We make pneumatic workholding components and sell them from a catalogue to builders of machining fixtures. They ask for a compact pneumatic rotary clamp cylinder, whose arm swings clear for loading and then pulls down on the work.

1. Motion: on clamping, the rod turns 90° ± 10° clockwise, seen from its tip, then pulls straight in for 20 mm. Release reverses this. The turn may use at most 11 mm of travel. One 5/2 valve controls everything.
2. Force: 185 N pull at 0.5 MPa, before seal friction. Working range 0.1 to 1.0 MPa, proof 1.5 MPa.
3. Arm: up to 100 g and 80 mm long, used at up to 0.45 MPa. It has a 10 mm slot, 3 mm deep, and an M8 screw. Rod speed 50 to 200 mm/s.
4. Angular play when clamped: at most 1° either way. The swing must survive 2.5 N m if the arm is blocked.
5. Mounting: two M6 threads at each end, 40 mm apart on a diagonal; a 23 h9 pilot, 3 mm long, at the front; a 3.3 mm locating hole, 3 mm deep, 16 mm along that diagonal from the axis and 8 mm across it.
6. Air: M5 ports on one side, with fittings for 4 mm tube. Clamping speed is set at the cylinder.
7. Room: 46 mm square, 92 mm behind the mounting face and 35 mm in front with the rod in. Fittings may reach 50 mm from the axis.
8. Mass: 355 g with fittings and front mounting hardware.
9. Chips and coolant splash reach the rod. Seals must be replaceable.
10. Position switches are an option, on a rail held by M2.5 screws 18 and 76 mm behind the front face.
11. Volume: 4,000 a year. We are a metal machining shop with our own hardening. We can't nitride, and our mill has an indexer but no continuous fourth axis.

# The design

**What the clamp has to carry**

The longest arm sets the bending load. With a 25 mm bore and a 12 mm rod, the pull area is π/4 × (25² − 12²) = 378 mm². At 0.45 MPa that is 170 N, and at 80 mm it bends the rod with 13.6 N m. The rear of the piston has 491 mm², so release pushes with 491 N at 1 MPa. The swing has to survive 2.5 N m.

**Design decisions**

1. **One piston makes both movements.** A separate rotary actuator would need its own valve and sequence, and there is only one 5/2 valve. A fixed pin in a groove along the rod ties the turn to the stroke. The groove could sit on a tail behind the piston, but the tail needs another 29.5 mm of room. That makes the 83 mm body over 100 mm long, even with a shorter cover, against 92 mm allowed. The groove therefore goes in the rod, inside the front cover.

2. **Bore 25 mm, rod 12 mm.** These give 189 N at 0.5 MPa. A 14 mm rod leaves 337 mm² and only 168 N. A 10 mm rod leaves 1 mm of wall round the M8 thread and no material for flats in a 10 mm slot. At the 9.9 mm flats, less the thread, the section modulus is about 100 mm³, so the arm causes 13,600 / 100 = 136 MPa. At the thread's root it is 110 MPa, which the notch may triple to 330 MPa, or ±165 MPa about the mean. The core of 16MnCr5 yields near 590 MPa and endures about ±300 MPa.

3. **The swing starts gently.** The groove is straight for 20 mm, gathers the turn evenly over 5 mm, then winds at 12.9° per mm. The turn takes 9.5 mm. The helix stands at 45° in the middle of its flank. At 200 mm/s the blend brings a 100 g, 80 mm arm to 45 rad/s in 25 ms, which asks about 0.4 N m. A helix without a blend would start the arm with a jolt. The groove runs on 1.2 mm at each end, so the pin is never the stop.

4. **Hard steel on hard steel at the pin.** At 2.5 N m the flank force is 2,500 / 4.5 / cos 45° ≈ 790 N. On 1.9 mm of a 4.96 mm pin, line contact gives about 2.5 GPa on the helix. Early in the blend the force is only 556 N, but it bears on 1.7 mm of a flank that bulges at about 2.5 mm radius, which gives about 3.1 GPa. Steel of 60 HRC starts to yield near 3.3 GPa. The rod is case hardened, since nitriding is not available and the case follows the groove. The pin is through-hardened 100Cr6.

5. **Only the straight groove is precise.** It holds the clamped arm, so its flanks are ground to 5 mm after hardening. The helix only swings the arm and is 0.12 mm wider, so quench distortion can't make it bind. It is milled at four indexer positions with overlapping cuts.

6. **The cover is the rod's bearing.** Two lands, 8.5 and 8.8 mm long, have a grease pocket between them. Their middles are 31 mm apart, so the arm's moment becomes a couple of 13.6 / 0.031 ≈ 440 N. On the front land that is 440 / (12 × 8.5) = 4.3 MPa, which suits greased, hard-anodised 6061-T6 against chrome. An acetal ring on the piston steadies the inner end.

7. **The bore wall keeps the pin in.** The pin slips into the cover from the side. Its head clears the bore by about 0.25 mm, so it needs no screw and lifts out once the cover is drawn.

8. **A square body, less two corners.** The M6 threads sit 20 mm from the axis, where a 40 mm square has material and a slim round tube does not. With all four corners solid the clamp would weigh 407 g, 15% over, so the two without threads are cut flat 17 mm from the axis. That leaves 1.8 mm of wall at the ring nut's relief, as much as the M6 threads leave there, and no air reaches it. At the bore's reliefs 3.7 mm is left, which sees about 1.5 × 13.3 / 3.7 = 5 MPa at proof. On the cut side the face ends 4 mm from the middle of the rail holes, which leaves 2.8 mm beside their threads, and the label sits off centre. The closed rear end saves a second cover and seal. Its 3 mm floor sees about 0.75 × 1.5 × (13.3 / 3)² = 22 MPa at proof.

9. **A ring nut holds the cover and a cone-point screw clocks it.** An M30 x 1 nut takes 736 N at proof. The M4 screw stops the cover from turning with the pin: 2.5 N m at about 13.5 mm radius is 185 N.

10. **Rubber takes the end stops.** A 2 mm ring of 90 Shore A nitrile sits at each end of the piston. The front one also ends the swing, so it must be hard: each 0.1 mm of give adds 1.3°.

**Making 4,000 a year**

- Body: sawn from solid 6063-T6, extruded with its two corner flats, bored in one chucking, drilled, tapped, honed and hard anodised. The piston seal measures 26.0 mm when free, so lead-in and reliefs are 26.6 mm with 20° ramps and no edge cuts it.
- Cover: turned with pilot, flange, guide bore and seal seats in one chucking, so they run true to each other; then honed and hard anodised.
- Rod: turned, groove and flats milled in one clamping, hardened, ground, chromed and polished. Groove and threads stay unchromed.
- Pin: turned, hardened and ground.
- Piston, spacer and ring nut: turned from bar or thick tube.
- Bumpers and label: cut on steel-rule dies. Scraper retainer: laser-cut. Retaining ring: coiled from spring wire.
- Bought: seals, O-rings, coil scraper, acetal ring, neodymium ring magnet, screws, nuts, washers, a push-in elbow for the front port and a one-way flow control for the rear.

**Assembly from the rod outward**

1. Dress the piston with seal, rear bumper, acetal ring, magnet and O-ring.
2. Slide the spacer on the rod and screw the piston on with thread locker. Stretch the front bumper over the tip and down to the spacer.
3. Fit rod seal and gasket in the cover, ease it over the rod and insert the greased pin.
4. Slide this cartridge into the body. Run the set screw into its dimple, then tighten the ring nut, both with thread locker.
5. Fit scraper, retainer and wire ring, then the air fittings. Test for leaks, stroke and angle.
6. Add the label. The M6 screws travel in the front holes, locked by their nuts.

For new seals, undo the set screw and ring nut and draw the cartridge. Tubes plug into the two fittings, both facing the nose. There is no wiring.

**Check against the brief**

1. Motion: straight stroke met, 20 mm; turning travel met, 9.5 mm. Swing is 90° by geometry. Bumper give is estimated at 0.35 mm at 1 MPa, making 94.5°; to be tested.
2. Pull: met, 189 N before friction. Proof and smooth running at 0.1 MPa: to be tested.
3. Arm bending: met, 136 MPa at the flats and 330 MPa at the thread's notch, against 590 MPa. Slot and screw fit: met, flats 9.9 mm across and 3 mm long, thread M8. Speed: to be tested on clamping; missed on release at 200 mm/s, by estimate. There the arm brings 0.21 J to the front bumper. Stopped in 0.35 mm, that averages 610 N, or 2.7 N m on the groove, above its 2.5 N m rating. The flow control slows only clamping, so release needs throttling at the valve, and before sale the groove must ease the swing out at the end of release. A 2 mm bend is tighter than the pin's own radius. Over 3 mm, losing 45 rad/s in 15 ms asks about 0.6 N m. With the first blend cut to 4 mm the turn then takes 10.5 mm, and the body grows by 2 mm to keep the groove off the rod seal, but in that 3 mm bend the groove's inner flank curves at only about 0.4 mm. An arm blocked there at 2.5 N m presses it on the pin with about 5.9 GPa, well past yield, and the 4 mm blend would see about 3.7 GPa. A bend that spares both arm and pin, within 11 mm of turning travel, has still to be worked out.
4. Play: estimated at 0.55° each way, and 0.84° at the limits of size; to be tested. Blocked arm: to be tested. At 2.5 N m the flank is within a tenth of yield early in the blend, and the pin's aluminium seat sees about 200 MPa at its inner edge, where 6061-T6 yields near 275 MPa. At 1 MPa, an arm blocked early in the blend puts more than 2.5 N m on both, so a blend, pin and seat that bear it must be worked out before sale.
5. Mounting: met, all interfaces as given: M6 threads 40 mm apart at both ends, a 3 mm pilot turned to 22.95 mm to reach 23 h9 once anodised, and the 3.3 mm hole at 16 and 8 mm.
6. Air: met, M5 ports on one side and adjustable clamping speed.
7. Room: met. Body 40 mm square, 41.3 mm over the loose washers; 83 mm behind the face, 30.5 mm in front; fittings reach 45 mm from the axis.
8. Mass: not yet shown. Body 174 g, cover group 50 g, rod and piston 94 g, fittings and hardware 34 g: 352 g. The grease pocket holds about 2 g more, and some bought masses are estimates, so the clamp must be weighed and metal taken off if it is over. The eased groove would add about 7 g in body, rod and cover, so another 6 g must be saved with it.
9. Chips and coolant: scraper and chrome are provided; life to be tested. The blackened wire ring and set screw can rust, so both must become stainless steel. Seal replacement: met.
10. Switches: rail holes met. The field at the rail is estimated at 7 to 9 mT, where such switches need about 3; to be tested.
11. Shop limits: met, with no nitriding and no continuous fourth axis. Volume: to be tested.

The clamp has no lock and lets go if the air fails. The catalogue therefore calls for a pilot-operated check valve close to the front port, with a manual vent for service, and a pressure switch in the supply that stops the cut before the held air leaks away. All three belong to the fixture's air supply. The model doesn't have the eased groove, the stronger blend, pin and seat, or the stainless wire ring and set screw that are due before sale.

design.py (build123d, millimetres) builds the pieces and their assembly, and ends with product, the parts list, where each made piece names the folder of its shop programs. Its other words: bodies: what moves as one, the first standing still; joins: how the copies of a body hold; joints: a tree, each at 0 in the pose drawn; flexible: thin and springy; stops: copies that meet at the end of a range; followers: pushed along until they touch; order: each copy with the way it comes from, and how far; show: about six seconds of the product at work; stands: false if it is held, hung or bolted down; mounted: what a wall, door or bench holds; pushed: stays until it is moved on; part_of: the larger machine; yearly: how many are made in a year; spec: the ratings, loads, sizes and flows of such a product; drives: what moves each axis; tools: tool points with their payload; tolerances: datums, sizes and fits that matter, by piece.

FILE: design.py
"""Pneumatic rotary clamp cylinder: 25 mm bore, 20 mm clamp stroke, clockwise swing, tapped at both ends.

Every round piece has its axis on z, with +z toward the nose. Places along the axis (..._Z) count from the
body's front face, with the rod fully in.
"""
import math

from build123d import *


# Ratings
BORE = 25
ROD = 12
CLAMP_STROKE = 20
SWING_STROKE = 9.5
SWING = 90
STROKE = CLAMP_STROKE + SWING_STROKE
RATED_MPA, TOP_MPA, PROOF_MPA = 0.5, 1.0, 1.5
CLAMP_NEWTONS, TOP_SPEED = 185, 200
PULL_AREA = math.pi / 4 * (BORE**2 - ROD**2)
LONGEST_ARM, ARM_MPA = 80, 0.45  # the longest clamp arm, and the pressure that it is allowed
BLOCKED_NM = 2.5

# Shop standards
PITCH = {2.5: 0.45, 4: 0.7, 5: 0.8, 6: 1, 8: 1.25}  # ISO coarse threads
TAP_DRILL = {2.5: 2.05, 4: 3.3, 5: 4.2, 6: 5, 8: 6.8}
DRILL_POINT = 140
SINK = 0.2  # a countersink stands this far outside its thread
EDGE = 0.3  # lead-in on spigots and bores
SLIP = 0.05  # taken off a spigot that slides into its seat
COATED_SLIP = 0.1  # the same, with room for the hard anodising on both

# Body
BODY_W = 40
BODY_L = 83
CORNER_D = 52
FREE_CORNER_R = 17  # the two corners without mounting threads are cut flat, so far from the axis, to save 55 g
FLOOR_T = 3  # closed rear end
FLOOR_Z = FLOOR_T - BODY_L
NUT_D, NUT_PITCH = 30, 1  # M30 x 1, pitch
NUT_THREAD_L = 4.5
NUT_RELIEF_D, NUT_RELIEF_W = 30.4, 1.5
SEAT_D, SEAT_Z, SEAT_LEAD = 28.5, -12, 0.3  # seat of the cover's flange
RELIEF_D, RELIEF_RAMP = 26.6, 2.2  # the bore's lead-in and reliefs: 0.6 over the free piston seal, with 20 degree ramps
GALLERY_W = 5  # relief at the front airway, whose edge the piston seal passes without touching
RUN_OUT_W = 2.5  # relief at the floor, where the hone runs out and the rear airway enters
MOUNT_M, MOUNT_SPAN, MOUNT_ANGLE = 6, 40, 135  # two M6 holes on a diagonal, for the fixture's screws
MOUNT_DEPTH = 10  # tapped from both ends
DOWEL_D, DOWEL_DEPTH = 3.3, 3  # locating hole for the fixture's pin
DOWEL_ALONG, DOWEL_ACROSS = 16, 8  # measured along and across the mounting diagonal
PORT_M = 5  # M5 x 0.8 air ports, under the fittings
PORT_Y = 5.5
PORT_ZS = (-32, 5 - BODY_L)
PORT_DEPTH, PORT_DRILL_DEPTH = 5, 6.3
AIRWAY_D, AIRWAY_L = 2, 10.5  # from each port into its chamber
LOCK_M, LOCK_L, LOCK_TIP_D, LOCK_Z = 4, 6, 0.4, -9  # cone-point screw that clocks the cover
RAIL_M, RAIL_ZS = 2.5, (-18, -76)  # holes in the underside for a switch rail
RAIL_DEPTH, RAIL_DRILL_DEPTH = 4, 5.2

# Ring nut
NUT_T, NUT_BORE = 3.5, 23.3
NUT_FACE_Z = -1
NUT_CHAMFER = 0.6  # down to the root of the thread
NOTCH_W, NOTCH_DEPTH, NOTCH_ANGLE = 3, 1.2, 135  # for a face spanner

# Rod cover
NOSE_D, NOSE_Z, NOSE_CHAMFER = 22.6, 26.5, 1.2
PILOT_D, PILOT_Z = 22.95, 3  # the middle of 23 h9 once anodised, for the fixture's bore
FLANGE_Z = NUT_FACE_Z - NUT_T
MOUTH_D = 17
MOUTH_Z = 22
RING_GROOVE_D, RING_GROOVE_W = 17.8, 1.2
SCRAPER_SEAT_D, SCRAPER_SEAT_L = 16, 2
CUP_GROOVE_D, CUP_GROOVE_W, CUP_GROOVE_Z = 16, 3.5, 14.5  # for a 12 x 16 x 3 U-cup
GREASE_D, GREASE_ZS = 16.8, (-16, 6)  # grease pocket between the two bearing lands
GASKET_BORE, GASKET_CORD = 22, 1.5  # O-ring
GASKET_GROOVE_D, GASKET_GROOVE_W, GASKET_Z = 22.6, 2, -15.5  # squeezes it by a fifth
DIMPLE_D = 3.2  # 90 degree seat of the set screw's point
LOCK_TOP_R = (SEAT_D - DIMPLE_D + LOCK_TIP_D) / 2 + LOCK_L  # where the screw's top stands when its cone bears

# Guide pin and cam groove
PIN_Z = -21
PIN_HOLE, PIN_D = 5, 4.96  # a slip fit once the hole is anodised; the clamped rod then has 0.55 degrees of play each way
PIN_HEAD_D, PIN_HEAD_T = 6.4, 0.9  # it slides in clear of the honed bore, whose wall then keeps it from coming out
PIN_SEAT_R, PIN_SEAT_Z = 11, -17.5  # the seat is a flat, open at the sides, where pliers reach the head
PIN_TIP_R, PIN_TIP_EDGE = 3, 0.5  # the tip stands so far from the rod's axis, clear of the groove's floor
CAM_W, CAM_FLOOR_R, CAM_FILLET = 5, 2.5, 1  # straight flanks, on which 1.7 to 1.9 of the pin's length bears
CAM_LIP, CAM_LIP_ANGLE = 0.25, 30  # chamfer that keeps the lips off the pin and the guide bore
CAM_EASE = 0.12  # the straight locates the arm and is ground; the helix is so much wider, so that it cannot bind after the quench
CAM_EASE_L = 1  # stroke past the straight within which the groove opens to that width
CAM_R = 4.5  # from the axis to the middle of the flank
CAM_BLEND = 5  # stroke over which the swing gathers speed evenly
CAM_RATE = SWING / (SWING_STROKE - CAM_BLEND / 2)  # degrees a millimetre on the helix, which stands at 45 degrees
CAM_END_ANGLE = 105  # the groove runs on at both ends, so that the pin is not the stop even when a bumper gives
CAM_OVERRUN = (CAM_END_ANGLE - SWING) / CAM_RATE

# Rod
ROD_D = ROD - 0.08  # once chromed it has 0.035 of play in the anodised bore of the cover
TIP_Z = 30.5
TIP_D, TIP_LEAD_L = 11.6, 0.7
TIP_FACE_D, TIP_CHAMFER_L = 10.2, 1.5
FLATS_AF, FLATS_L = 9.9, 3  # seat of the clamp arm: once chromed they enter its 10 mm slot, or a 10 mm spanner
ARM_M, ARM_SINK_D = 8, 8.8  # M8 x 1.25, for the arm's screw
ARM_DEPTH, ARM_DRILL_DEPTH = 11, 27  # drilled on past the thread to lighten the rod
SPIGOT, SPIGOT_L = 9, 11  # centres spacer and piston
STUD_M, STUD_PITCH = 8, 1
STUD_RELIEF_D, STUD_RELIEF_W, STUD_CHAMFER = 6.6, 1.5, 0.7

# Piston group
BUMPER_D, BUMPER_BORE, BUMPER_T = 18, 11.5, 2  # stretched on the rod and on the piston's boss
BUMPER_SHORE_A = 90
SPACER_L, SPACER_HUB_D = 7.5, 18  # the front air passes round the hub
SPACER_D, SPACER_FLANGE_T = 23, 1.5  # one flange traps the magnet, the other backs the front bumper as it spreads
MAGNET_D, MAGNET_BORE, MAGNET_T = 24, 16, 3
WEAR_BORE, WEAR_T, WEAR_GAP = 22, 3, 1.5
RING_PLAY = 0.2  # round the magnet and the wear ring
PISTON_D, PISTON_LAND = 24.6, 1.5
SEAL_BORE, SEAL_T, SEAL_CROWN, SEAL_SQUEEZE = 18, 2.35, 2, 0.5  # waisted piston seal 25 x 18 x 2.35
SEAL_GROOVE_W = 2.5
HEEL_D, HEEL_L, HEEL_AF = 21, 2, 19  # the rear air passes round the heel, which has spanner flats
BOSS_D, BOSS_ROOT_D, BOSS_L = 12.5, 11.9, 1.2  # dovetailed, to keep the rear bumper on
PILOT_BORE_L = 4
CORD_BORE, CORD = SPIGOT, 1  # O-ring between rod and piston
CORD_GROOVE_D, CORD_GROOVE_L = 10.6, 1.4
PISTON_L = MAGNET_T + WEAR_T + 2 * RING_PLAY + 2 * PISTON_LAND + SEAL_GROOVE_W + HEEL_L
PISTON_Z = FLOOR_Z + BUMPER_T  # its rear face
SHOULDER_Z = PISTON_Z + PISTON_L + SPACER_L
COVER_END_Z = SHOULDER_Z + BUMPER_T + STROKE  # the front bumper meets it at the end of the stroke
ROD_L = TIP_Z - SHOULDER_Z  # from the shoulder to the tip
STUD_L = SPACER_L + PISTON_L + BOSS_L - 0.4  # from the shoulder to the rear end
SEAL_GROOVE_AT = HEEL_L + PISTON_LAND  # these three from the piston's rear face
WEAR_AT = SEAL_GROOVE_AT + SEAL_GROOVE_W + PISTON_LAND
MAGNET_AT = WEAR_AT + WEAR_T + RING_PLAY

# Pieces in the nose
CUP_T, CUP_SQUEEZE = 3, 0.25  # each lip is pressed in by so much
RETAINER_D, RETAINER_BORE, RETAINER_T = 16.8, 13, 0.5
WIRE_D, WIRE_ARC = 1, 320

# Label
LABEL_W, LABEL_L, LABEL_T, LABEL_R = 16, 26, 0.1, 1
LABEL_X, LABEL_Z = -6, -42.5  # off centre, clear of the cut corner

SCREW_L = 25
SCREW_HEAD_D, SCREW_HEAD_H, SCREW_KEY, SCREW_KEY_DEPTH, SCREW_EDGE = 10, 6, 5, 3.3, 0.6  # ISO 4762 M6
SCREW_Z = 17.6
SCREW_TURNS = (47, 40)
HEX_NUT_AF, HEX_NUT_H = 10, 5.2  # ISO 4032 M6
HEX_NUT_TURNS = (43, 40)
WASHER_D, WASHER_BORE, WASHER_T = 13, 6.4, 1
WASHER_ZS = (11.5, 12)  # loose on the shanks, between head and nut
WASHER_SAG = (WASHER_BORE - MOUNT_M) / 2

# Air fittings for 4 mm tube: z runs out of the port, the tube comes in from +x
TUBE = 4
FITTING_THREAD_L, FITTING_HEX, FITTING_HEX_H = 3.5, 8, 3
FITTING_BORE, TUBE_STOP_X, COLLAR_SLEEVE_D, COLLAR_SLEEVE_L = 2.4, 4, 5.6, 4
COLLAR_BARB_D, COLLAR_BARB_L = 6.4, 0.5
ELBOW_D, ELBOW_KNEE_D, ELBOW_FOOT_D, ELBOW_FOOT_H = 7.6, 5.6, 7, 7.5
ELBOW_AXIS_H, ELBOW_REACH, ELBOW_TURN = 11.8, 13.5, 17
ELBOW_STEM_D, ELBOW_STEM_H = 4.6, 6.5
ELBOW_RING_D, ELBOW_RING_T = 7.2, 0.8
ELBOW_COLLAR_W, ELBOW_COLLAR_H, COLLAR_T, COLLAR_LIFT = 8.4, 10, 1.1, 0.7
VALVE_D, VALVE_TOP = 9, 13.8
VALVE_AXIS_H, VALVE_REACH, VALVE_TURN = 9.2, 17, 6
VALVE_STEM_D, VALVE_SEAT_H, VALVE_NEEDLE_D, VALVE_PITCH = 6, 7, 3.5, 0.35
VALVE_CAP_D, VALVE_CAP_TOP = 8, 17
VALVE_NUT_AF, VALVE_NUT_T = 6.5, 2.4
KNOB_D, KNOB_L, KNOB_TOP, KNOB_EDGE = 5.4, 4, 24.5, 1.5
VALVE_COLLAR_D = 8.6
ELBOW_MOUTH_X = ELBOW_REACH - COLLAR_T - COLLAR_LIFT
VALVE_MOUTH_X = VALVE_REACH - COLLAR_T - COLLAR_LIFT

AXIS_H = MOUNT_SPAN / 2 * math.sin(math.radians(MOUNT_ANGLE)) + WASHER_SAG + WASHER_D / 2

UP = (Align.CENTER, Align.CENTER, Align.MIN)
DOWN = (Align.CENTER, Align.CENTER, Align.MAX)
ALONG_X = (0, 90, 0)


def polar(r, angle):
    return r * math.cos(math.radians(angle)), r * math.sin(math.radians(angle))


def on_port_side(r, z, y=0):
    """A place at r from the axis toward the port face, its own z pointing outward."""
    return Location((-r, y, z), (0, -90, 0))


MOUNT_XYS = [polar(MOUNT_SPAN / 2, MOUNT_ANGLE + turn) for turn in (0, 180)]
DOWEL_XY = polar(math.hypot(DOWEL_ALONG, DOWEL_ACROSS), MOUNT_ANGLE - math.degrees(math.atan2(DOWEL_ACROSS, DOWEL_ALONG)))


def half_section(points, plane=Plane.XZ):
    """The sketch of a round feature, from its corners as (diameter, z)."""
    with BuildSketch(plane) as sketch:
        with BuildLine():
            Polyline([(d / 2, z) for d, z in points], close=True)
        make_face()
    return sketch.sketch


def ring_section(bore, outside, z0, z1):
    return half_section([(bore, z0), (outside, z0), (outside, z1), (bore, z1)])


def point_length(d):
    return d / 2 / math.tan(math.radians(DRILL_POINT / 2))


def drilled_hole(d, depth):
    """A blind hole with its drill point, down from z = 0."""
    with BuildPart() as hole:
        revolve(half_section([(0, 0), (d, 0), (d, -depth), (0, -depth - point_length(d))]), axis=Axis.Z)
    return hole.part


def tapped_hole(m, depth, drill_depth, sink_d=None):
    """A countersunk thread and the tap drill's hole under it, down from z = 0."""
    sink_d = sink_d or m + 2 * SINK
    with BuildPart() as hole:
        revolve(half_section([(0, 0), (sink_d, 0), (m, (m - sink_d) / 2), (m, -depth), (0, -depth)]), axis=Axis.Z)
        add(drilled_hole(TAP_DRILL[m], drill_depth))
    return hole.part


def cam_blend(stroke):
    """How far through the blend the pin is: 0 on the straight, 1 on the helix."""
    return min(max(stroke - CLAMP_STROKE, 0) / CAM_BLEND, 1)


def cam_swing(stroke):
    """The swing angle at this stroke: a parabola in the blend, then an even rise."""
    return CAM_RATE * (CAM_BLEND * cam_blend(stroke) ** 2 / 2 + max(stroke - CLAMP_STROKE - CAM_BLEND, 0))


def cam_slope(stroke, r=CAM_R):
    """The groove's angle to the axis in radians, at r from the axis."""
    return math.atan(r * math.radians(CAM_RATE) * cam_blend(stroke))


def cam_half_width(stroke):
    return (CAM_W + CAM_EASE * min(cam_blend(stroke) * CAM_BLEND / CAM_EASE_L, 1)) / 2


def cam_plane(stroke):
    """The plane across the groove, its x along the pin. The pin stands on -x; the helix is right-handed."""
    angle, slope = cam_swing(stroke), cam_slope(stroke)
    return Plane((0, 0, PIN_Z - SHOULDER_Z - stroke), x_dir=(*polar(1, 180 - angle), 0), z_dir=(*polar(math.sin(slope), 90 - angle), -math.cos(slope)))


def cam_flank(stroke, r, inset=0):
    """A point of the flank in that plane. The slope changes with r, so the flank is shaped to meet the pin along its length."""
    return r, (cam_half_width(stroke) - inset) / math.cos(cam_slope(stroke, r) - cam_slope(stroke))


def cam_lip_r(stroke):
    """Where the flank ends and the lip's chamfer begins."""
    return math.sqrt((ROD_D / 2) ** 2 - (cam_half_width(stroke) * math.cos(cam_slope(stroke))) ** 2) - CAM_LIP


def cam_section(stroke):
    """Floor, fillets, flanks and lip chamfers, on the plane across the groove."""
    foot, middle, lip = (cam_flank(stroke, r) for r in (CAM_FLOOR_R + CAM_FILLET, CAM_R, cam_lip_r(stroke)))
    floor = (CAM_FLOOR_R, foot[1] - CAM_FILLET)
    top = (ROD / 2, lip[1] + (ROD / 2 - lip[0]) / math.tan(math.radians(CAM_LIP_ANGLE)))
    with BuildSketch(cam_plane(stroke)) as section:
        with BuildLine():
            for side in (1, -1):
                a, b, c, d, e = ((r, side * across) for r, across in (floor, foot, middle, lip, top))
                RadiusArc(a, b, side * CAM_FILLET)
                if cam_blend(stroke):
                    Spline(b, c, d)
                else:
                    Line(b, d)
                Line(d, e)
            for r, across in (floor, top):
                Line((r, -across), (r, across))
        make_face()
    return section.sketch


def cam_groove(sections=10):
    """The straight, the blend and the helix, and a round end on each side."""
    first, last = -CAM_OVERRUN, STROKE + CAM_OVERRUN
    with BuildPart() as groove:
        extrude(cam_section(first), amount=CLAMP_STROKE - first, dir=(0, 0, -1))
        marks = (CLAMP_STROKE, CLAMP_STROKE + CAM_EASE_L, CLAMP_STROKE + CAM_BLEND, last)
        for begin, end in zip(marks, marks[1:]):
            loft([cam_section(begin + (end - begin) * k / sections) for k in range(sections + 1)])
        for stroke, keep in ((first, Keep.BOTTOM), (last, Keep.TOP)):
            plane = cam_plane(stroke)
            half = split(cam_section(stroke), Plane(plane.origin, z_dir=plane.y_dir), keep, mode=Mode.PRIVATE)
            revolve(half, Axis(plane.origin, plane.x_dir), 180)
    return groove.part


def bore_outline():
    """The cylinder bore from its lead-in to the floor, as (diameter, z)."""
    near, far, run_out = PORT_ZS[0] + GALLERY_W / 2, PORT_ZS[0] - GALLERY_W / 2, FLOOR_Z + RUN_OUT_W
    return [(RELIEF_D, SEAT_Z), (BORE, SEAT_Z - RELIEF_RAMP), (BORE, near + RELIEF_RAMP), (RELIEF_D, near), (RELIEF_D, far), (BORE, far - RELIEF_RAMP),
            (BORE, run_out + RELIEF_RAMP), (RELIEF_D, run_out), (RELIEF_D, FLOOR_Z)]


def make_body():
    with BuildPart() as body:
        with BuildSketch():
            Rectangle(BODY_W, BODY_W)
            Circle(CORNER_D / 2, mode=Mode.INTERSECT)
            with PolarLocations(FREE_CORNER_R, 2, MOUNT_ANGLE - 90):
                Rectangle(BODY_W, BODY_W, align=(Align.MIN, Align.CENTER), mode=Mode.SUBTRACT)
        extrude(amount=-BODY_L)
        chamfer([edge for end in body.faces().filter_by(Axis.Z) for edge in end.edges()], EDGE)
        # Thread of the ring nut, its relief, the cover's seat and the blind bore
        relief_end = -NUT_THREAD_L - NUT_RELIEF_W
        revolve(half_section([
            (0, 0), (NUT_D + 2 * SINK, 0), (NUT_D, -SINK), (NUT_D, -NUT_THREAD_L), (NUT_RELIEF_D, -NUT_THREAD_L), (NUT_RELIEF_D, relief_end),
            (SEAT_D + 2 * SEAT_LEAD, relief_end), (SEAT_D, relief_end - SEAT_LEAD), (SEAT_D, SEAT_Z), *bore_outline(), (0, FLOOR_Z)]),
            axis=Axis.Z, mode=Mode.SUBTRACT)
        # Mounting and locating holes in both ends
        for z, turn in ((0, 0), (-BODY_L, 180)):
            with Locations([Location((x, y, z), (turn, 0, 0)) for x, y in MOUNT_XYS]):
                add(tapped_hole(MOUNT_M, MOUNT_DEPTH, BODY_L / 2 + 1), mode=Mode.SUBTRACT)
            with Locations(Location((*DOWEL_XY, z), (turn, 0, 0))):
                add(drilled_hole(DOWEL_D, DOWEL_DEPTH), mode=Mode.SUBTRACT)
                Cone(DOWEL_D / 2, DOWEL_D / 2 + SINK, SINK, align=DOWN, mode=Mode.SUBTRACT)
        # Port face: two ports with their airways, and the set screw
        with Locations([on_port_side(BODY_W / 2, z, PORT_Y) for z in PORT_ZS]):
            add(tapped_hole(PORT_M, PORT_DEPTH, PORT_DRILL_DEPTH), mode=Mode.SUBTRACT)
            Cylinder(AIRWAY_D / 2, AIRWAY_L, align=DOWN, mode=Mode.SUBTRACT)
        with Locations(on_port_side(BODY_W / 2, LOCK_Z)):
            add(tapped_hole(LOCK_M, (BODY_W - BORE) / 2, (BODY_W - BORE) / 2), mode=Mode.SUBTRACT)
        # Underside
        with Locations([Location((0, -BODY_W / 2, z), (90, 0, 0)) for z in RAIL_ZS]):
            add(tapped_hole(RAIL_M, RAIL_DEPTH, RAIL_DRILL_DEPTH), mode=Mode.SUBTRACT)
    return body.part


def make_rod_cover():
    """Its origin lies in the plane of the body's front face."""
    flange_d, land_d = SEAT_D - COATED_SLIP, BORE - COATED_SLIP
    pilot_step = (PILOT_D - NOSE_D) / 2
    scraper_z = MOUTH_Z - SCRAPER_SEAT_L
    with BuildPart() as cover:
        revolve(half_section([
            (ROD + 2 * EDGE, COVER_END_Z), (land_d - 2 * EDGE, COVER_END_Z), (land_d, COVER_END_Z + EDGE), (land_d, SEAT_Z),
            (flange_d - 2 * EDGE, SEAT_Z), (flange_d, SEAT_Z + EDGE), (flange_d, FLANGE_Z - EDGE), (flange_d - 2 * EDGE, FLANGE_Z),
            (PILOT_D, FLANGE_Z), (PILOT_D, PILOT_Z - pilot_step), (NOSE_D, PILOT_Z),
            (NOSE_D, NOSE_Z - NOSE_CHAMFER), (NOSE_D - 2 * NOSE_CHAMFER, NOSE_Z),
            (MOUTH_D + 2 * EDGE, NOSE_Z), (MOUTH_D, NOSE_Z - EDGE), (MOUTH_D, MOUTH_Z), (SCRAPER_SEAT_D, MOUTH_Z),
            (SCRAPER_SEAT_D, scraper_z), (ROD, scraper_z), (ROD, COVER_END_Z + EDGE)]), axis=Axis.Z)
        # Grooves for the wire ring, the rod seal, the grease and the gasket
        ring_z = MOUTH_Z + RETAINER_T
        revolve(ring_section(ROD, RING_GROOVE_D, ring_z, ring_z + RING_GROOVE_W), axis=Axis.Z, mode=Mode.SUBTRACT)
        revolve(ring_section(0, CUP_GROOVE_D, CUP_GROOVE_Z, CUP_GROOVE_Z + CUP_GROOVE_W), axis=Axis.Z, mode=Mode.SUBTRACT)
        revolve(ring_section(0, GREASE_D, *GREASE_ZS), axis=Axis.Z, mode=Mode.SUBTRACT)
        revolve(ring_section(GASKET_GROOVE_D, SEAT_D, GASKET_Z - GASKET_GROOVE_W / 2, GASKET_Z + GASKET_GROOVE_W / 2), axis=Axis.Z, mode=Mode.SUBTRACT)
        # Seat of the guide pin
        with Locations((-PIN_SEAT_R, 0, PIN_SEAT_Z)):
            Box(BORE, BORE, PIN_SEAT_Z - COVER_END_Z, align=(Align.MAX, Align.CENTER, Align.MAX), mode=Mode.SUBTRACT)
        with Locations(on_port_side(PIN_SEAT_R, PIN_Z)):
            CounterSinkHole(PIN_HOLE / 2, PIN_HOLE / 2 + EDGE, PIN_SEAT_R, counter_sink_angle=90)
        # Dimple for the set screw
        with Locations(on_port_side(SEAT_D / 2, LOCK_Z)):
            Cone(0, DIMPLE_D / 2, DIMPLE_D / 2, align=DOWN, mode=Mode.SUBTRACT)
    return cover.part


def make_ring_nut():
    with BuildPart() as nut:
        Cylinder(NUT_D / 2, NUT_T, align=UP)
        chamfer(nut.edges().filter_by(GeomType.CIRCLE), NUT_CHAMFER)
        Hole(NUT_BORE / 2)
        chamfer(nut.edges().filter_by(GeomType.CIRCLE).group_by(SortBy.RADIUS)[0], EDGE)
        with Locations((0, 0, NUT_T)):
            Box(2 * NUT_D, NOTCH_W, NOTCH_DEPTH, align=DOWN, mode=Mode.SUBTRACT)
    return nut.part


def make_rod():
    """Its origin is the shoulder that the spacer is drawn against."""
    spigot_d, relief_z = SPIGOT - SLIP, -SPIGOT_L - STUD_RELIEF_W
    with BuildPart() as rod:
        revolve(half_section([
            (0, -STUD_L), (STUD_M - 2 * STUD_CHAMFER, -STUD_L), (STUD_M, STUD_CHAMFER - STUD_L), (STUD_M, relief_z),
            (STUD_RELIEF_D, relief_z), (STUD_RELIEF_D, -SPIGOT_L), (spigot_d - 2 * EDGE, -SPIGOT_L), (spigot_d, 2 * EDGE - SPIGOT_L),
            (spigot_d, 0), (ROD_D, 0), (ROD_D, ROD_L - FLATS_L - TIP_LEAD_L), (TIP_D, ROD_L - FLATS_L),
            (TIP_D, ROD_L - TIP_CHAMFER_L), (TIP_FACE_D, ROD_L), (0, ROD_L)]), axis=Axis.Z)
        with Locations((0, 0, ROD_L)):
            add(tapped_hole(ARM_M, ARM_DEPTH, ARM_DRILL_DEPTH, ARM_SINK_D), mode=Mode.SUBTRACT)
            with PolarLocations(FLATS_AF / 2, 2):
                Box(ROD, ROD, FLATS_L, align=(Align.MIN, Align.CENTER, Align.MAX), mode=Mode.SUBTRACT)
        add(cam_groove(), mode=Mode.SUBTRACT)
    return rod.part


def make_guide_pin():
    """Its origin is the underside of the head."""
    with BuildPart() as pin:
        Cylinder(PIN_D / 2, PIN_SEAT_R - PIN_TIP_R, align=DOWN)
        fillet(pin.faces().sort_by(Axis.Z)[0].edges(), PIN_TIP_EDGE)
        Cylinder(PIN_HEAD_D / 2, PIN_HEAD_T, align=UP)
        chamfer(pin.faces().sort_by(Axis.Z)[-1].edges(), EDGE)
    return pin.part


def make_piston():
    """Its origin is the rear face, on which the bumper lies."""
    wear_d, hub_d = WEAR_BORE - SLIP, MAGNET_BORE - RING_PLAY
    cord_z, pilot_z = PISTON_L - CORD_GROOVE_L, PISTON_L - PILOT_BORE_L
    with BuildPart() as piston:
        revolve(half_section([
            (STUD_M + 2 * SINK, -BOSS_L), (BOSS_D - 2 * EDGE, -BOSS_L), (BOSS_D, EDGE - BOSS_L), (BOSS_ROOT_D, 0),
            (HEEL_D - 2 * EDGE, 0), (HEEL_D, EDGE), (HEEL_D, HEEL_L), (PISTON_D - 2 * EDGE, HEEL_L), (PISTON_D, HEEL_L + EDGE),
            (PISTON_D, WEAR_AT), (wear_d, WEAR_AT), (wear_d, MAGNET_AT - EDGE), (wear_d - 2 * EDGE, MAGNET_AT),
            (hub_d, MAGNET_AT), (hub_d, PISTON_L - EDGE), (hub_d - 2 * EDGE, PISTON_L),
            (CORD_GROOVE_D + 2 * EDGE, PISTON_L), (CORD_GROOVE_D, PISTON_L - EDGE), (CORD_GROOVE_D, cord_z), (SPIGOT, cord_z),
            (SPIGOT, pilot_z), (STUD_M, pilot_z), (STUD_M, SINK - BOSS_L)]), axis=Axis.Z)
        revolve(ring_section(SEAL_BORE, BORE, SEAL_GROOVE_AT, SEAL_GROOVE_AT + SEAL_GROOVE_W), axis=Axis.Z, mode=Mode.SUBTRACT)
        with PolarLocations(HEEL_AF / 2, 2):
            Box(HEEL_D, HEEL_D, HEEL_L, align=(Align.MIN, Align.CENTER, Align.MIN), mode=Mode.SUBTRACT)
    return piston.part


def make_magnet_spacer():
    with BuildPart() as spacer:
        Cylinder(SPACER_D / 2, SPACER_L, align=UP)
        Hole(SPIGOT / 2)
        chamfer(spacer.faces().sort_by(Axis.Z)[-1].edges(), EDGE)
        revolve(ring_section(SPACER_HUB_D, BORE, SPACER_FLANGE_T, SPACER_L - SPACER_FLANGE_T), axis=Axis.Z, mode=Mode.SUBTRACT)
    return spacer.part


def make_bumper():
    with BuildPart() as bumper:
        Cylinder(BUMPER_D / 2, BUMPER_T, align=UP)
        Hole(BUMPER_BORE / 2)
    return bumper.part


def make_scraper_retainer():
    with BuildPart() as retainer:
        Cylinder(RETAINER_D / 2, RETAINER_T, align=UP)
        Hole(RETAINER_BORE / 2)
    return retainer.part


def make_retaining_ring():
    with BuildPart() as ring:
        with BuildSketch(Plane.XZ):
            with Locations(((RING_GROOVE_D - WIRE_D) / 2, 0)):
                Circle(WIRE_D / 2)
        revolve(axis=Axis.Z, revolution_arc=WIRE_ARC)
    return ring.part


def make_label():
    with BuildPart() as label:
        with BuildSketch():
            RectangleRounded(LABEL_W, LABEL_L, LABEL_R)
        extrude(amount=LABEL_T)
    return label.part


# Bought seals and rings


def make_o_ring(bore, cord):
    with BuildPart() as ring:
        Torus((bore + cord) / 2, cord / 2)
    return ring.part


def make_piston_seal():
    """A double-acting ring with a round crown, drawn free: the bore squeezes it."""
    with BuildPart() as seal:
        with BuildSketch(Plane.XZ):
            with Locations(((SEAL_BORE + SEAL_T) / 2, 0)):
                Circle(SEAL_T / 2)
            with Locations(((BORE - SEAL_CROWN) / 2 + SEAL_SQUEEZE, 0)):
                Circle(SEAL_CROWN / 2)
        revolve(axis=Axis.Z)
    return seal.part


def make_rod_seal():
    """A U-cup with its heel on z = 0 and its lips toward the pressure, drawn free."""
    inner, outer, middle = ROD_D - 2 * CUP_SQUEEZE, CUP_GROOVE_D + 2 * CUP_SQUEEZE, (ROD + CUP_GROOVE_D) / 2
    with BuildPart() as seal:
        revolve(half_section([
            (ROD + 0.2, 0), (CUP_GROOVE_D - 0.2, 0), (CUP_GROOVE_D - 0.2, -0.4 * CUP_T), (outer, -0.85 * CUP_T), (outer - 1.2, -CUP_T),
            (middle + 0.4, -0.5 * CUP_T), (middle - 0.4, -0.5 * CUP_T),
            (inner + 1.2, -CUP_T), (inner, -0.85 * CUP_T), (ROD + 0.2, -0.4 * CUP_T)]), axis=Axis.Z)
    return seal.part


def make_coil_scraper():
    outside, top = SCRAPER_SEAT_D - COATED_SLIP, SCRAPER_SEAT_L
    with BuildPart() as scraper:
        revolve(half_section([(outside - 1.5, 0), (outside, 0), (outside, top), (ROD, top), (ROD, top - 0.4)]), axis=Axis.Z)
    return scraper.part


def make_magnet():
    with BuildPart() as magnet:
        Cylinder(MAGNET_D / 2, MAGNET_T, align=UP)
        Hole(MAGNET_BORE / 2)
        chamfer(magnet.edges().filter_by(GeomType.CIRCLE), EDGE)
    return magnet.part


def make_wear_ring():
    with BuildPart() as ring:
        Cylinder((BORE - SLIP) / 2, WEAR_T, align=UP)
        Hole(WEAR_BORE / 2)
        chamfer(ring.edges().filter_by(GeomType.CIRCLE), EDGE)
        Box(BORE, WEAR_GAP, WEAR_T, align=(Align.MIN, Align.CENTER, Align.MIN), mode=Mode.SUBTRACT)
    return ring.part


# Bought fasteners


def hexagon(across_flats, z=0):
    with BuildSketch(Plane.XY.offset(z)) as sketch:
        RegularPolygon(across_flats / 2, 6, major_radius=False)
    return sketch.sketch


def make_hex_nut(across_flats, height, bore):
    face_d, clear_d = 0.96 * across_flats, 1.2 * across_flats
    bevel = (clear_d - face_d) / 2 * math.tan(math.radians(30))
    with BuildPart() as nut:
        extrude(hexagon(across_flats), amount=height)
        revolve(half_section([(bore, 0), (face_d, 0), (clear_d, bevel), (clear_d, height - bevel), (face_d, height), (bore, height)]),
                axis=Axis.Z, mode=Mode.INTERSECT)
    return nut.part


def make_screw():
    with BuildPart() as screw:
        Cylinder(SCREW_HEAD_D / 2, SCREW_HEAD_H, align=UP)
        fillet(screw.faces().sort_by(Axis.Z)[-1].edges(), SCREW_EDGE)
        Cylinder(MOUNT_M / 2, SCREW_L, align=DOWN)
        chamfer(screw.faces().sort_by(Axis.Z)[0].edges(), SCREW_EDGE)
        extrude(hexagon(SCREW_KEY, SCREW_HEAD_H), amount=-SCREW_KEY_DEPTH, mode=Mode.SUBTRACT)
        with Locations((0, 0, SCREW_HEAD_H)):
            Cone(SCREW_KEY / 2 - SINK, SCREW_KEY / 2 + SCREW_EDGE, SCREW_EDGE, align=DOWN, mode=Mode.SUBTRACT)
    return screw.part


def make_washer():
    with BuildPart() as washer:
        Cylinder(WASHER_D / 2, WASHER_T, align=UP)
        Hole(WASHER_BORE / 2)
    return washer.part


def make_set_screw():
    """ISO 4027, its origin in the top face."""
    with BuildPart() as screw:
        revolve(half_section([(0, 0), (LOCK_M - 0.8, 0), (LOCK_M, -0.4), (LOCK_M, (LOCK_M - LOCK_TIP_D) / 2 - LOCK_L), (LOCK_TIP_D, -LOCK_L), (0, -LOCK_L)]), axis=Axis.Z)
        extrude(hexagon(LOCK_M / 2), amount=-LOCK_M / 2, mode=Mode.SUBTRACT)
    return screw.part


# Bought air fittings


def fitting_foot():
    """The M5 thread and the hexagon, whose underside carries the gasket."""
    with BuildPart() as foot:
        Cylinder(PORT_M / 2, FITTING_THREAD_L, align=DOWN)
        chamfer(foot.faces().sort_by(Axis.Z)[0].edges(), 0.5)
        add(make_hex_nut(FITTING_HEX, FITTING_HEX_H, 0))
    return foot.part


def tube_socket(height, mouth):
    """The room for the airway, the tube and the release collar's sleeve, along +x."""
    with BuildPart() as socket:
        with Locations(Location((0, 0, height), ALONG_X)):
            Cylinder(FITTING_BORE / 2, mouth, align=UP)
        with Locations(Location((mouth, 0, height), ALONG_X)):
            Cylinder(TUBE / 2, mouth - TUBE_STOP_X, align=DOWN)
            Cylinder(COLLAR_SLEEVE_D / 2, COLLAR_SLEEVE_L, align=DOWN)
        with Locations(Location((mouth - COLLAR_SLEEVE_L + COLLAR_BARB_L, 0, height), ALONG_X)):
            Cylinder(COLLAR_BARB_D / 2, COLLAR_BARB_L + COLLAR_LIFT, align=DOWN)
    return socket.part


def make_elbow_stud():
    with BuildPart() as stud:
        add(fitting_foot())
        Cylinder(ELBOW_STEM_D / 2, ELBOW_STEM_H, align=UP)
        Hole(FITTING_BORE / 2)
    return stud.part


def make_elbow_body():
    mouth, knee = ELBOW_MOUTH_X - ELBOW_RING_T, ELBOW_KNEE_D / 2
    with BuildPart() as body:
        with Locations((0, 0, FITTING_HEX_H)):
            Cylinder(ELBOW_FOOT_D / 2, ELBOW_FOOT_H - FITTING_HEX_H, align=UP)
            chamfer(body.faces().sort_by(Axis.Z)[-1].edges(), 0.5)
            Cylinder(knee - 0.2, ELBOW_AXIS_H - FITTING_HEX_H, align=UP)
        with BuildSketch(Plane.XY.offset(ELBOW_AXIS_H)) as leg:
            with BuildLine():
                Polyline((-knee, 0), (mouth, 0), (mouth, ELBOW_D / 2), (mouth / 2, ELBOW_D / 2), (knee, knee), (-knee, knee), close=True)
            make_face()
            fillet(leg.vertices().group_by(Axis.X)[0].sort_by(Axis.Y)[-1], knee - 0.8)
        revolve(axis=Axis((0, 0, ELBOW_AXIS_H), (1, 0, 0)))
        Cylinder(ELBOW_STEM_D / 2, ELBOW_STEM_H, align=UP, mode=Mode.SUBTRACT)
        Cylinder(FITTING_BORE / 2, ELBOW_AXIS_H + FITTING_BORE / 2 + 0.3, align=UP, mode=Mode.SUBTRACT)
        add(tube_socket(ELBOW_AXIS_H, ELBOW_MOUTH_X), mode=Mode.SUBTRACT)
        add(make_elbow_ring(), mode=Mode.SUBTRACT)
    return body.part


def make_elbow_ring():
    with BuildPart() as ring:
        with Locations(Location((ELBOW_MOUTH_X, 0, ELBOW_AXIS_H), ALONG_X)):
            Cylinder(ELBOW_RING_D / 2, ELBOW_RING_T, align=DOWN)
            Cylinder(COLLAR_BARB_D / 2, COLLAR_SLEEVE_L - COLLAR_BARB_L, align=DOWN)
            Hole(COLLAR_SLEEVE_D / 2)
    return ring.part


def make_collar(reach, height, wide, high):
    """A release collar, `wide` along the port's axis and `high` across it."""
    length = COLLAR_T + COLLAR_LIFT + COLLAR_SLEEVE_L
    with BuildPart() as collar:
        with BuildSketch(Plane((reach, 0, height), x_dir=(0, 1, 0), z_dir=(1, 0, 0))):
            if high == wide:
                Circle(wide / 2)
            else:
                Ellipse(high / 2, wide / 2)
        extrude(amount=-COLLAR_T)
        fillet(collar.faces().sort_by(Axis.X)[-1].edges(), 0.4)
        with Locations(Location((reach - length, 0, height), ALONG_X)):
            Cylinder(COLLAR_BARB_D / 2, COLLAR_BARB_L, align=UP)
        with Locations(Location((reach, 0, height), ALONG_X)):
            Cylinder(COLLAR_SLEEVE_D / 2, length, align=DOWN)
            CounterSinkHole(TUBE / 2, TUBE / 2 + 0.2, counter_sink_angle=90)
    return collar.part


def make_flow_control_stem():
    with BuildPart() as stem:
        add(fitting_foot())
        Cylinder(VALVE_STEM_D / 2, VALVE_TOP, align=UP)
        with Locations((0, 0, VALVE_TOP)):
            Cylinder(VALVE_CAP_D / 2, VALVE_CAP_TOP - VALVE_TOP, align=UP)
        chamfer(stem.faces().sort_by(Axis.Z)[-1].edges(), 0.5)
        with Locations((0, 0, VALVE_CAP_TOP)):
            CounterBoreHole(FITTING_BORE / 2, VALVE_NEEDLE_D / 2, VALVE_CAP_TOP - VALVE_SEAT_H)
        with Locations(Location((0, 0, VALVE_AXIS_H), ALONG_X)):
            Cylinder(FITTING_BORE / 2, VALVE_STEM_D, align=UP, mode=Mode.SUBTRACT)
    return stem.part


def make_flow_control_body():
    with BuildPart() as body:
        with Locations((0, 0, FITTING_HEX_H)):
            Cylinder(VALVE_D / 2, VALVE_TOP - FITTING_HEX_H, align=UP)
        chamfer(body.faces().sort_by(Axis.Z)[-1].edges(), 0.4)
        with Locations(Location((0, 0, VALVE_AXIS_H), ALONG_X)):
            Cylinder(VALVE_D / 2 - 0.5, VALVE_MOUTH_X, align=UP)
        with Locations(Location((VALVE_MOUTH_X, 0, VALVE_AXIS_H), ALONG_X)):
            Cylinder(VALVE_D / 2, VALVE_MOUTH_X - VALVE_D / 2 - 1, align=DOWN)
        chamfer(body.faces().sort_by(Axis.X)[-1].edges(), 0.3)
        Hole(VALVE_STEM_D / 2)
        add(tube_socket(VALVE_AXIS_H, VALVE_MOUTH_X), mode=Mode.SUBTRACT)
    return body.part


def make_flow_control_needle():
    knob_z = KNOB_TOP - KNOB_L
    with BuildPart() as needle:
        revolve(half_section([
            (0, VALVE_AXIS_H), (1, VALVE_AXIS_H), (FITTING_BORE, VALVE_AXIS_H + 3), (VALVE_NEEDLE_D, VALVE_AXIS_H + 3), (VALVE_NEEDLE_D, knob_z),
            (KNOB_D, knob_z), (KNOB_D, KNOB_TOP), (0, KNOB_TOP)]), axis=Axis.Z)
        fillet(needle.faces().sort_by(Axis.Z)[-1].edges(), KNOB_EDGE)
    return needle.part


def world(x, y, z):
    """A point of the cylinder's own frame, as the cylinder lies."""
    return [x, -z, AXIS_H + y]


def fitting_place(z, turn):
    """A fitting in the port at z, its tube socket toward the nose and swivelled up by `turn`."""
    return on_port_side(BODY_W / 2, z, PORT_Y) * Rot(0, 0, turn)


def fitting_point(z, turn, x, height):
    return world(*(fitting_place(z, turn) * Pos(x, 0, height)).position)

if __name__ == "__main__":
    lying = Location((0, 0, AXIS_H), (90, 0, 0))
    piston_at = lying * Pos(0, 0, PISTON_Z)
    elbow_at = lying * fitting_place(PORT_ZS[0], ELBOW_TURN)
    valve_at = lying * fitting_place(PORT_ZS[1], VALVE_TURN)
    bumper, screw, washer = make_bumper(), make_screw(), make_washer()
    hex_nut = make_hex_nut(HEX_NUT_AF, HEX_NUT_H, MOUNT_M)
    assembly = Compound(children=[
        lying * make_body(),  # Body-1
        lying * make_rod_cover(),  # Rod cover-1
        lying * Location((0, 0, FLANGE_Z), (0, 0, NOTCH_ANGLE)) * make_ring_nut(),  # Ring nut-1
        lying * on_port_side(LOCK_TOP_R, LOCK_Z) * make_set_screw(),  # Set screw-1
        lying * Pos(0, 0, GASKET_Z) * make_o_ring(GASKET_BORE, GASKET_CORD),  # Cover gasket-1
        lying * on_port_side(PIN_SEAT_R, PIN_Z) * make_guide_pin(),  # Guide pin-1
        lying * Pos(0, 0, CUP_GROOVE_Z + CUP_GROOVE_W) * make_rod_seal(),  # Rod seal-1
        lying * Pos(0, 0, MOUTH_Z - SCRAPER_SEAT_L) * make_coil_scraper(),  # Coil scraper-1
        lying * Pos(0, 0, MOUTH_Z) * make_scraper_retainer(),  # Scraper retainer-1
        lying * Location((0, 0, MOUTH_Z + RETAINER_T + WIRE_D / 2), (0, 0, 90)) * make_retaining_ring(),  # Retaining ring-1
        lying * Pos(0, 0, SHOULDER_Z) * make_rod(),  # Rod-1
        lying * Pos(0, 0, SHOULDER_Z) * bumper,  # Bumper-1
        piston_at * Pos(0, 0, PISTON_L) * make_magnet_spacer(),  # Magnet spacer-1
        piston_at * make_piston(),  # Piston-1
        piston_at * Pos(0, 0, PISTON_L - CORD_GROOVE_L / 2) * make_o_ring(CORD_BORE, CORD),  # Piston O-ring-1
        piston_at * Pos(0, 0, MAGNET_AT) * make_magnet(),  # Magnet-1
        piston_at * Location((0, 0, WEAR_AT), (0, 0, 90)) * make_wear_ring(),  # Wear ring-1
        piston_at * Pos(0, 0, SEAL_GROOVE_AT + SEAL_GROOVE_W / 2) * make_piston_seal(),  # Piston seal-1
        piston_at * Pos(0, 0, -BUMPER_T) * bumper,  # Bumper-2
        lying * Location((LABEL_X, BODY_W / 2, LABEL_Z), (-90, 0, 0)) * make_label(),  # Label-1
        *[lying * Location((x, y, SCREW_Z), (0, 0, turn)) * screw for (x, y), turn in zip(MOUNT_XYS, SCREW_TURNS)],  # Mounting screw
        *[lying * Location((x, y, 0), (0, 0, turn)) * hex_nut for (x, y), turn in zip(MOUNT_XYS, HEX_NUT_TURNS)],  # Nut
        *[lying * Pos(x, y - WASHER_SAG, z) * washer for (x, y), z in zip(MOUNT_XYS, WASHER_ZS)],  # Washer
        elbow_at * make_elbow_stud(),  # Elbow stud-1
        elbow_at * make_elbow_body(),  # Elbow body-1
        elbow_at * make_elbow_ring(),  # Elbow ring-1
        elbow_at * make_collar(ELBOW_REACH, ELBOW_AXIS_H, ELBOW_COLLAR_W, ELBOW_COLLAR_H),  # Elbow collar-1
        valve_at * make_flow_control_stem(),  # Flow control stem-1
        valve_at * make_flow_control_body(),  # Flow control body-1
        valve_at * make_collar(VALVE_REACH, VALVE_AXIS_H, VALVE_COLLAR_D, VALVE_COLLAR_D),  # Flow control collar-1
        valve_at * make_flow_control_needle(),  # Flow control needle-1
        valve_at * Pos(0, 0, VALVE_CAP_TOP) * make_hex_nut(VALVE_NUT_AF, VALVE_NUT_T, VALVE_NEEDLE_D),  # Flow control nut-1
    ])


def thread(male, d, pitch, z0, z1, xy=(0, 0)):
    return {"male": male, "d": d, "pitch": pitch, "from": [*xy, z0], "to": [*xy, z1]}


def cross_thread(m, y, z, depth):
    return {"male": False, "d": m, "pitch": PITCH[m], "from": [-BODY_W / 2, y, z], "to": [depth - BODY_W / 2, y, z]}


OUT, IN, ABOVE, PORT_SIDE = [0, -1, 0], [0, 1, 0], [0, 0, 1], [-1, 0, 0]
ELBOW = "miniature push-in elbow M5, 4 mm tube, swivelling, with gasket, 10 bar"
VALVE = "one-way flow control valve M5, 4 mm push-in elbow, meter-out, with gasket, 10 bar"
BODY_THREADS = [
    thread(False, NUT_D, NUT_PITCH, 0, -NUT_THREAD_L),
    *[thread(False, MOUNT_M, PITCH[MOUNT_M], *ends, xy) for xy in MOUNT_XYS for ends in ((0, -MOUNT_DEPTH), (-BODY_L, MOUNT_DEPTH - BODY_L))],
    *[cross_thread(PORT_M, PORT_Y, z, PORT_DEPTH) for z in PORT_ZS],
    cross_thread(LOCK_M, 0, LOCK_Z, (BODY_W - SEAT_D) / 2),
]
FITTING_THREAD = [thread(True, PORT_M, PITCH[PORT_M], 0, -FITTING_THREAD_L)]
ELBOW_COPIES = ["Elbow stud-1", "Elbow body-1", "Elbow ring-1", "Elbow collar-1"]
VALVE_COPIES = ["Flow control stem-1", "Flow control body-1", "Flow control collar-1", "Flow control needle-1", "Flow control nut-1"]

# Supply: filtered air at 0.1 to 1.0 MPa from the host machine's 5/2 valve, through 4 mm tubes that are not fitted.
# The elbow feeds the front chamber (clamp), the flow control the rear one (release). There are no electrics.
product = {
    "name": "Pneumatic rotary clamp cylinder, 25 mm bore, 20 mm clamp stroke, clockwise",
    "yearly": 4000,
    "part_of": "workholding fixture",
    "stands": False,
    "mounted": ["Body-1"],
    "pieces": {
        "Body": {"folder": "body", "material": "aluminium 6063-T6", "finish": "#7a7973 anodised aluminium", "threads": BODY_THREADS},
        "Rod cover": {"folder": "rod_cover", "material": "aluminium 6061-T6", "finish": "#a39d91 anodised aluminium"},
        "Ring nut": {"folder": "ring_nut", "material": "brass C360", "finish": "#5c4c2e brass", "threads": [thread(True, NUT_D, NUT_PITCH, 0, NUT_T)]},
        "Rod": {"folder": "rod", "material": "case-hardening steel 16MnCr5", "finish": "#6f665b steel",
                "threads": [thread(True, STUD_M, STUD_PITCH, -STUD_L, -SPIGOT_L - STUD_RELIEF_W)]},
        "Guide pin": {"folder": "guide_pin", "material": "bearing steel 100Cr6", "finish": "steel"},  # runs in grease, behind the rod seal
        "Piston": {"folder": "piston", "material": "aluminium 6061-T6", "finish": "aluminium",
                   "threads": [thread(False, STUD_M, STUD_PITCH, -BOSS_L, PISTON_L - PILOT_BORE_L)]},
        "Magnet spacer": {"folder": "magnet_spacer", "material": "aluminium 6061-T6", "finish": "aluminium"},
        "Bumper": {"folder": "bumper", "material": "rubber NBR", "finish": "black rubber"},
        "Scraper retainer": {"folder": "scraper_retainer", "material": "stainless steel 304", "finish": "blackened steel"},
        "Retaining ring": {"folder": "retaining_ring", "material": "spring steel", "finish": "blackened steel", "flexible": True},
        "Label": {"folder": "label", "material": "PET", "finish": "#c3c6ca plastic"},
        "Cover gasket": {"bought": f"ORING {GASKET_BORE}x{GASKET_CORD}", "material": "rubber NBR"},
        "Piston O-ring": {"bought": f"ORING {CORD_BORE}x{CORD}", "material": "rubber NBR"},
        "Piston seal": {"bought": "pneumatic piston seal 25 x 18 x 2.35, double-acting, NBR, 16 bar", "material": "rubber NBR", "finish": "black rubber", "grams": 0.6},
        "Rod seal": {"bought": "pneumatic rod seal 12 x 16 x 3, U-cup, NBR, 16 bar", "material": "rubber NBR", "finish": "black rubber", "grams": 0.3},
        "Coil scraper": {"bought": "metal coil scraper 12 x 16 x 2", "material": "phosphor bronze", "finish": "bronze", "grams": 1.1},
        "Wear ring": {"bought": "split piston guide ring 25 x 22 x 3", "material": "acetal (POM)", "finish": "white plastic", "grams": 0.4},
        "Magnet": {"bought": "ring magnet 24 x 16 x 3, magnetised along, neodymium", "material": "neodymium magnet", "finish": "nickel", "grams": 5.6},
        "Set screw": {"bought": "cone-point set screw ISO 4027 M4 x 6", "material": "alloy steel 42CrMo4", "finish": "blackened steel", "grams": 0.4,
                      "threads": [thread(True, LOCK_M, PITCH[LOCK_M], 0, -LOCK_L)]},
        "Mounting screw": {"bought": f"ISO4762 M{MOUNT_M}x{SCREW_L}", "finish": "stainless steel"},
        "Nut": {"bought": f"ISO4032 M{MOUNT_M}", "finish": "stainless steel"},
        "Washer": {"bought": "plain washer M6, 6.4 x 13 x 1", "material": "stainless steel 304", "finish": "stainless steel", "grams": 0.8},
        "Elbow stud": {"bought": ELBOW, "material": "brass", "finish": "nickel", "grams": 2, "threads": FITTING_THREAD},
        "Elbow body": {"bought": ELBOW, "material": "PBT", "finish": "black plastic", "grams": 0.8},
        "Elbow ring": {"bought": ELBOW, "material": "brass", "finish": "nickel", "grams": 0.1},
        "Elbow collar": {"bought": ELBOW, "material": "acetal (POM)", "finish": "#2f86e0 plastic", "grams": 0.2},
        "Flow control stem": {"bought": VALVE, "material": "brass", "finish": "nickel", "grams": 4,
                              "threads": [*FITTING_THREAD, thread(False, VALVE_NEEDLE_D, VALVE_PITCH, VALVE_TOP, VALVE_CAP_TOP)]},
        "Flow control body": {"bought": VALVE, "material": "PBT", "finish": "#efe9c6 plastic", "grams": 1.2},
        "Flow control collar": {"bought": VALVE, "material": "acetal (POM)", "finish": "#e9e2a6 plastic", "grams": 0.2},
        "Flow control needle": {"bought": VALVE, "material": "brass", "finish": "nickel", "grams": 1.4,
                                "threads": [thread(True, VALVE_NEEDLE_D, VALVE_PITCH, VALVE_TOP, KNOB_TOP - KNOB_L)]},
        "Flow control nut": {"bought": VALVE, "material": "brass", "finish": "nickel", "grams": 0.5,
                             "threads": [thread(False, VALVE_NEEDLE_D, VALVE_PITCH, 0, VALVE_NUT_T)]},
    },
    "bodies": {
        "cylinder": ["Body-1"],
        "piston rings": ["Piston seal-1", "Wear ring-1"],
        "rod": ["Rod-1", "Bumper-1", "Magnet spacer-1", "Piston-1", "Piston O-ring-1", "Magnet-1", "Bumper-2"],
    },
    "joins": [
        ["Piston-1", "Rod-1", "glue"],  # these three are threads with thread locker
        ["Ring nut-1", "Body-1", "glue"],
        ["Set screw-1", "Body-1", "glue"],
        ["Bumper-1", "Rod-1", "press"],  # both bumpers are stretched on by hand
        ["Bumper-2", "Piston-1", "press"],
        ["Retaining ring-1", "Rod cover-1", "snap"],
        ["Label-1", "Body-1", "glue"],
        ["Elbow ring-1", "Elbow body-1", "press"],  # inside the bought elbow, as it is sold
    ],
    "joints": [
        {"name": "stroke", "type": "slide", "on": "cylinder", "moves": "piston rings", "at": world(0, 0, PISTON_Z + WEAR_AT), "axis": OUT, "range": [0, STROKE]},
        {"name": "swing", "type": "hinge", "on": "piston rings", "moves": "rod", "at": world(0, 0, PISTON_Z + WEAR_AT), "axis": OUT, "range": [0, SWING]},
    ],
    "followers": [{"joint": "swing", "between": ["Rod-1", "Guide pin-1"], "pushed": True}],
    "stops": [
        {"joint": "stroke", "at": 0, "between": ["Bumper-2", "Body-1"]},
        {"joint": "stroke", "at": STROKE, "between": ["Bumper-1", "Rod cover-1"]},
    ],
    "drives": [{"joint": "stroke", "by": ["Body-1", "Piston seal-1"], "rated": round(PULL_AREA * RATED_MPA), "peak": round(PULL_AREA * TOP_MPA), "speed": TOP_SPEED, "brake": False}],
    "tools": [{"on": "Rod-1", "at": world(0, 0, TIP_Z), "payload_kg": 0.1}],  # the clamp arm
    # For new seals or a new pin: undo set screw and ring nut, draw the cartridge, lift the pin out by its head and slide the cover off the rod.
    "order": [
        {"put": ["Body-1"]},
        {"group": "piston", "steps": [
            {"put": ["Piston-1"]},
            {"put": ["Piston seal-1"], "from": IN, "travel": 15},
            {"put": ["Bumper-2"], "from": IN, "travel": 10},
            {"put": ["Wear ring-1"], "from": OUT, "travel": 15},
            {"put": ["Magnet-1"], "from": OUT, "travel": 15},
            {"put": ["Piston O-ring-1"], "from": OUT, "travel": 10},
        ]},
        {"group": "cover", "steps": [
            {"put": ["Rod cover-1"]},
            {"put": ["Rod seal-1"], "from": OUT, "travel": 20},
            {"put": ["Cover gasket-1"], "from": IN, "travel": 15},
        ]},
        {"group": "cartridge", "steps": [
            {"put": ["Rod-1"]},
            {"put": ["Magnet spacer-1"], "from": IN, "travel": 30},
            {"put": ["@piston"], "from": IN, "travel": 25},
            {"put": ["Bumper-1"], "from": OUT, "travel": 95},
            {"put": ["@cover"], "from": OUT, "travel": 65},
            {"put": ["Guide pin-1"], "from": PORT_SIDE, "travel": 15},
        ]},
        {"put": ["@cartridge"], "from": OUT, "travel": 90},
        {"put": ["Set screw-1"], "from": PORT_SIDE, "travel": 12},
        {"put": ["Ring nut-1"], "from": OUT, "travel": 40},
        {"put": ["Coil scraper-1"], "from": OUT, "travel": 15},
        {"put": ["Scraper retainer-1"], "from": OUT, "travel": 15},
        {"put": ["Retaining ring-1"], "from": OUT, "travel": 15},
        {"put": ELBOW_COPIES, "from": PORT_SIDE, "travel": 10},
        {"put": VALVE_COPIES, "from": PORT_SIDE, "travel": 10},
        {"put": ["Label-1"], "from": ABOVE, "travel": 10},
        *[step for n in (1, 2) for step in (
            {"group": f"screw {n}", "steps": [
                {"put": [f"Mounting screw-{n}"]},
                {"put": [f"Washer-{n}"], "from": IN, "travel": 25},
                {"put": [f"Nut-{n}"], "from": IN, "travel": 18},
            ]},
            {"put": [f"@screw {n}"], "from": OUT, "travel": 15})],
    ],
    "show": [
        {"move": {"stroke": CLAMP_STROKE}, "seconds": 1, "steady": True},
        {"move": {"stroke": STROKE}, "seconds": 2, "steady": True},
        {"move": {"stroke": CLAMP_STROKE}, "seconds": 2, "steady": True},
        {"move": {"stroke": 0}, "seconds": 1, "steady": True},
    ],
    "tolerances": {
        # The flanks of the straight and the flats, which locate the clamped arm, and the seat of the guide pin's head
        "Rod": {"general": "ISO 2768-mK", "features": [
            *[{"at": [-CAM_R, side * CAM_W / 2, PIN_Z - SHOULDER_Z - CLAMP_STROKE / 2], "place": 0.005} for side in (1, -1)],
            *[{"at": [side * FLATS_AF / 2, 0, ROD_L - FLATS_L / 2], "place": 0.03} for side in (1, -1)]]},
        "Rod cover": {"general": "ISO 2768-mK", "features": [{"at": [-PIN_SEAT_R, PIN_HOLE, PIN_Z], "place": 0.1}]},
    },
    "spec": {
        "grams": 320 + 34,
        "size": [BODY_L + TIP_Z, None, None],
        "mates": [["Body-1", f"M{MOUNT_M}"], ["Body-1", f"M{PORT_M}"], ["Rod-1", f"M{ARM_M}"]],
        "work": [{"drive": "stroke", "by": "fluid", "out": "stroke", "travel": STROKE, "newtons": CLAMP_NEWTONS, "rated": round(PULL_AREA * RATED_MPA)}],
        "loads": [
            {"in": "Body-1", "bar": 10 * PROOF_MPA},
            {"on": "Rod-1", "newtons": round(PULL_AREA * ARM_MPA), "way": OUT, "at": world(0, LONGEST_ARM, TIP_Z)},  # 13 N m of bending from the arm
            {"joint": "swing", "newton_metres": BLOCKED_NM},
        ],
        "flows": [
            {"of": "air", "bar": 10 * TOP_MPA, "bore": AIRWAY_D, "in": fitting_point(PORT_ZS[0], ELBOW_TURN, ELBOW_REACH - 1, ELBOW_AXIS_H),
             "out": world(0, (BORE + ROD) / 4, PORT_ZS[0])},
            {"of": "air", "bar": 10 * TOP_MPA, "bore": AIRWAY_D, "in": fitting_point(PORT_ZS[1], VALVE_TURN, VALVE_REACH - 1, VALVE_AXIS_H),
             "out": world(0, (BORE + BUMPER_D) / 4, FLOOR_Z + BUMPER_T / 2)},
        ],
    },
}
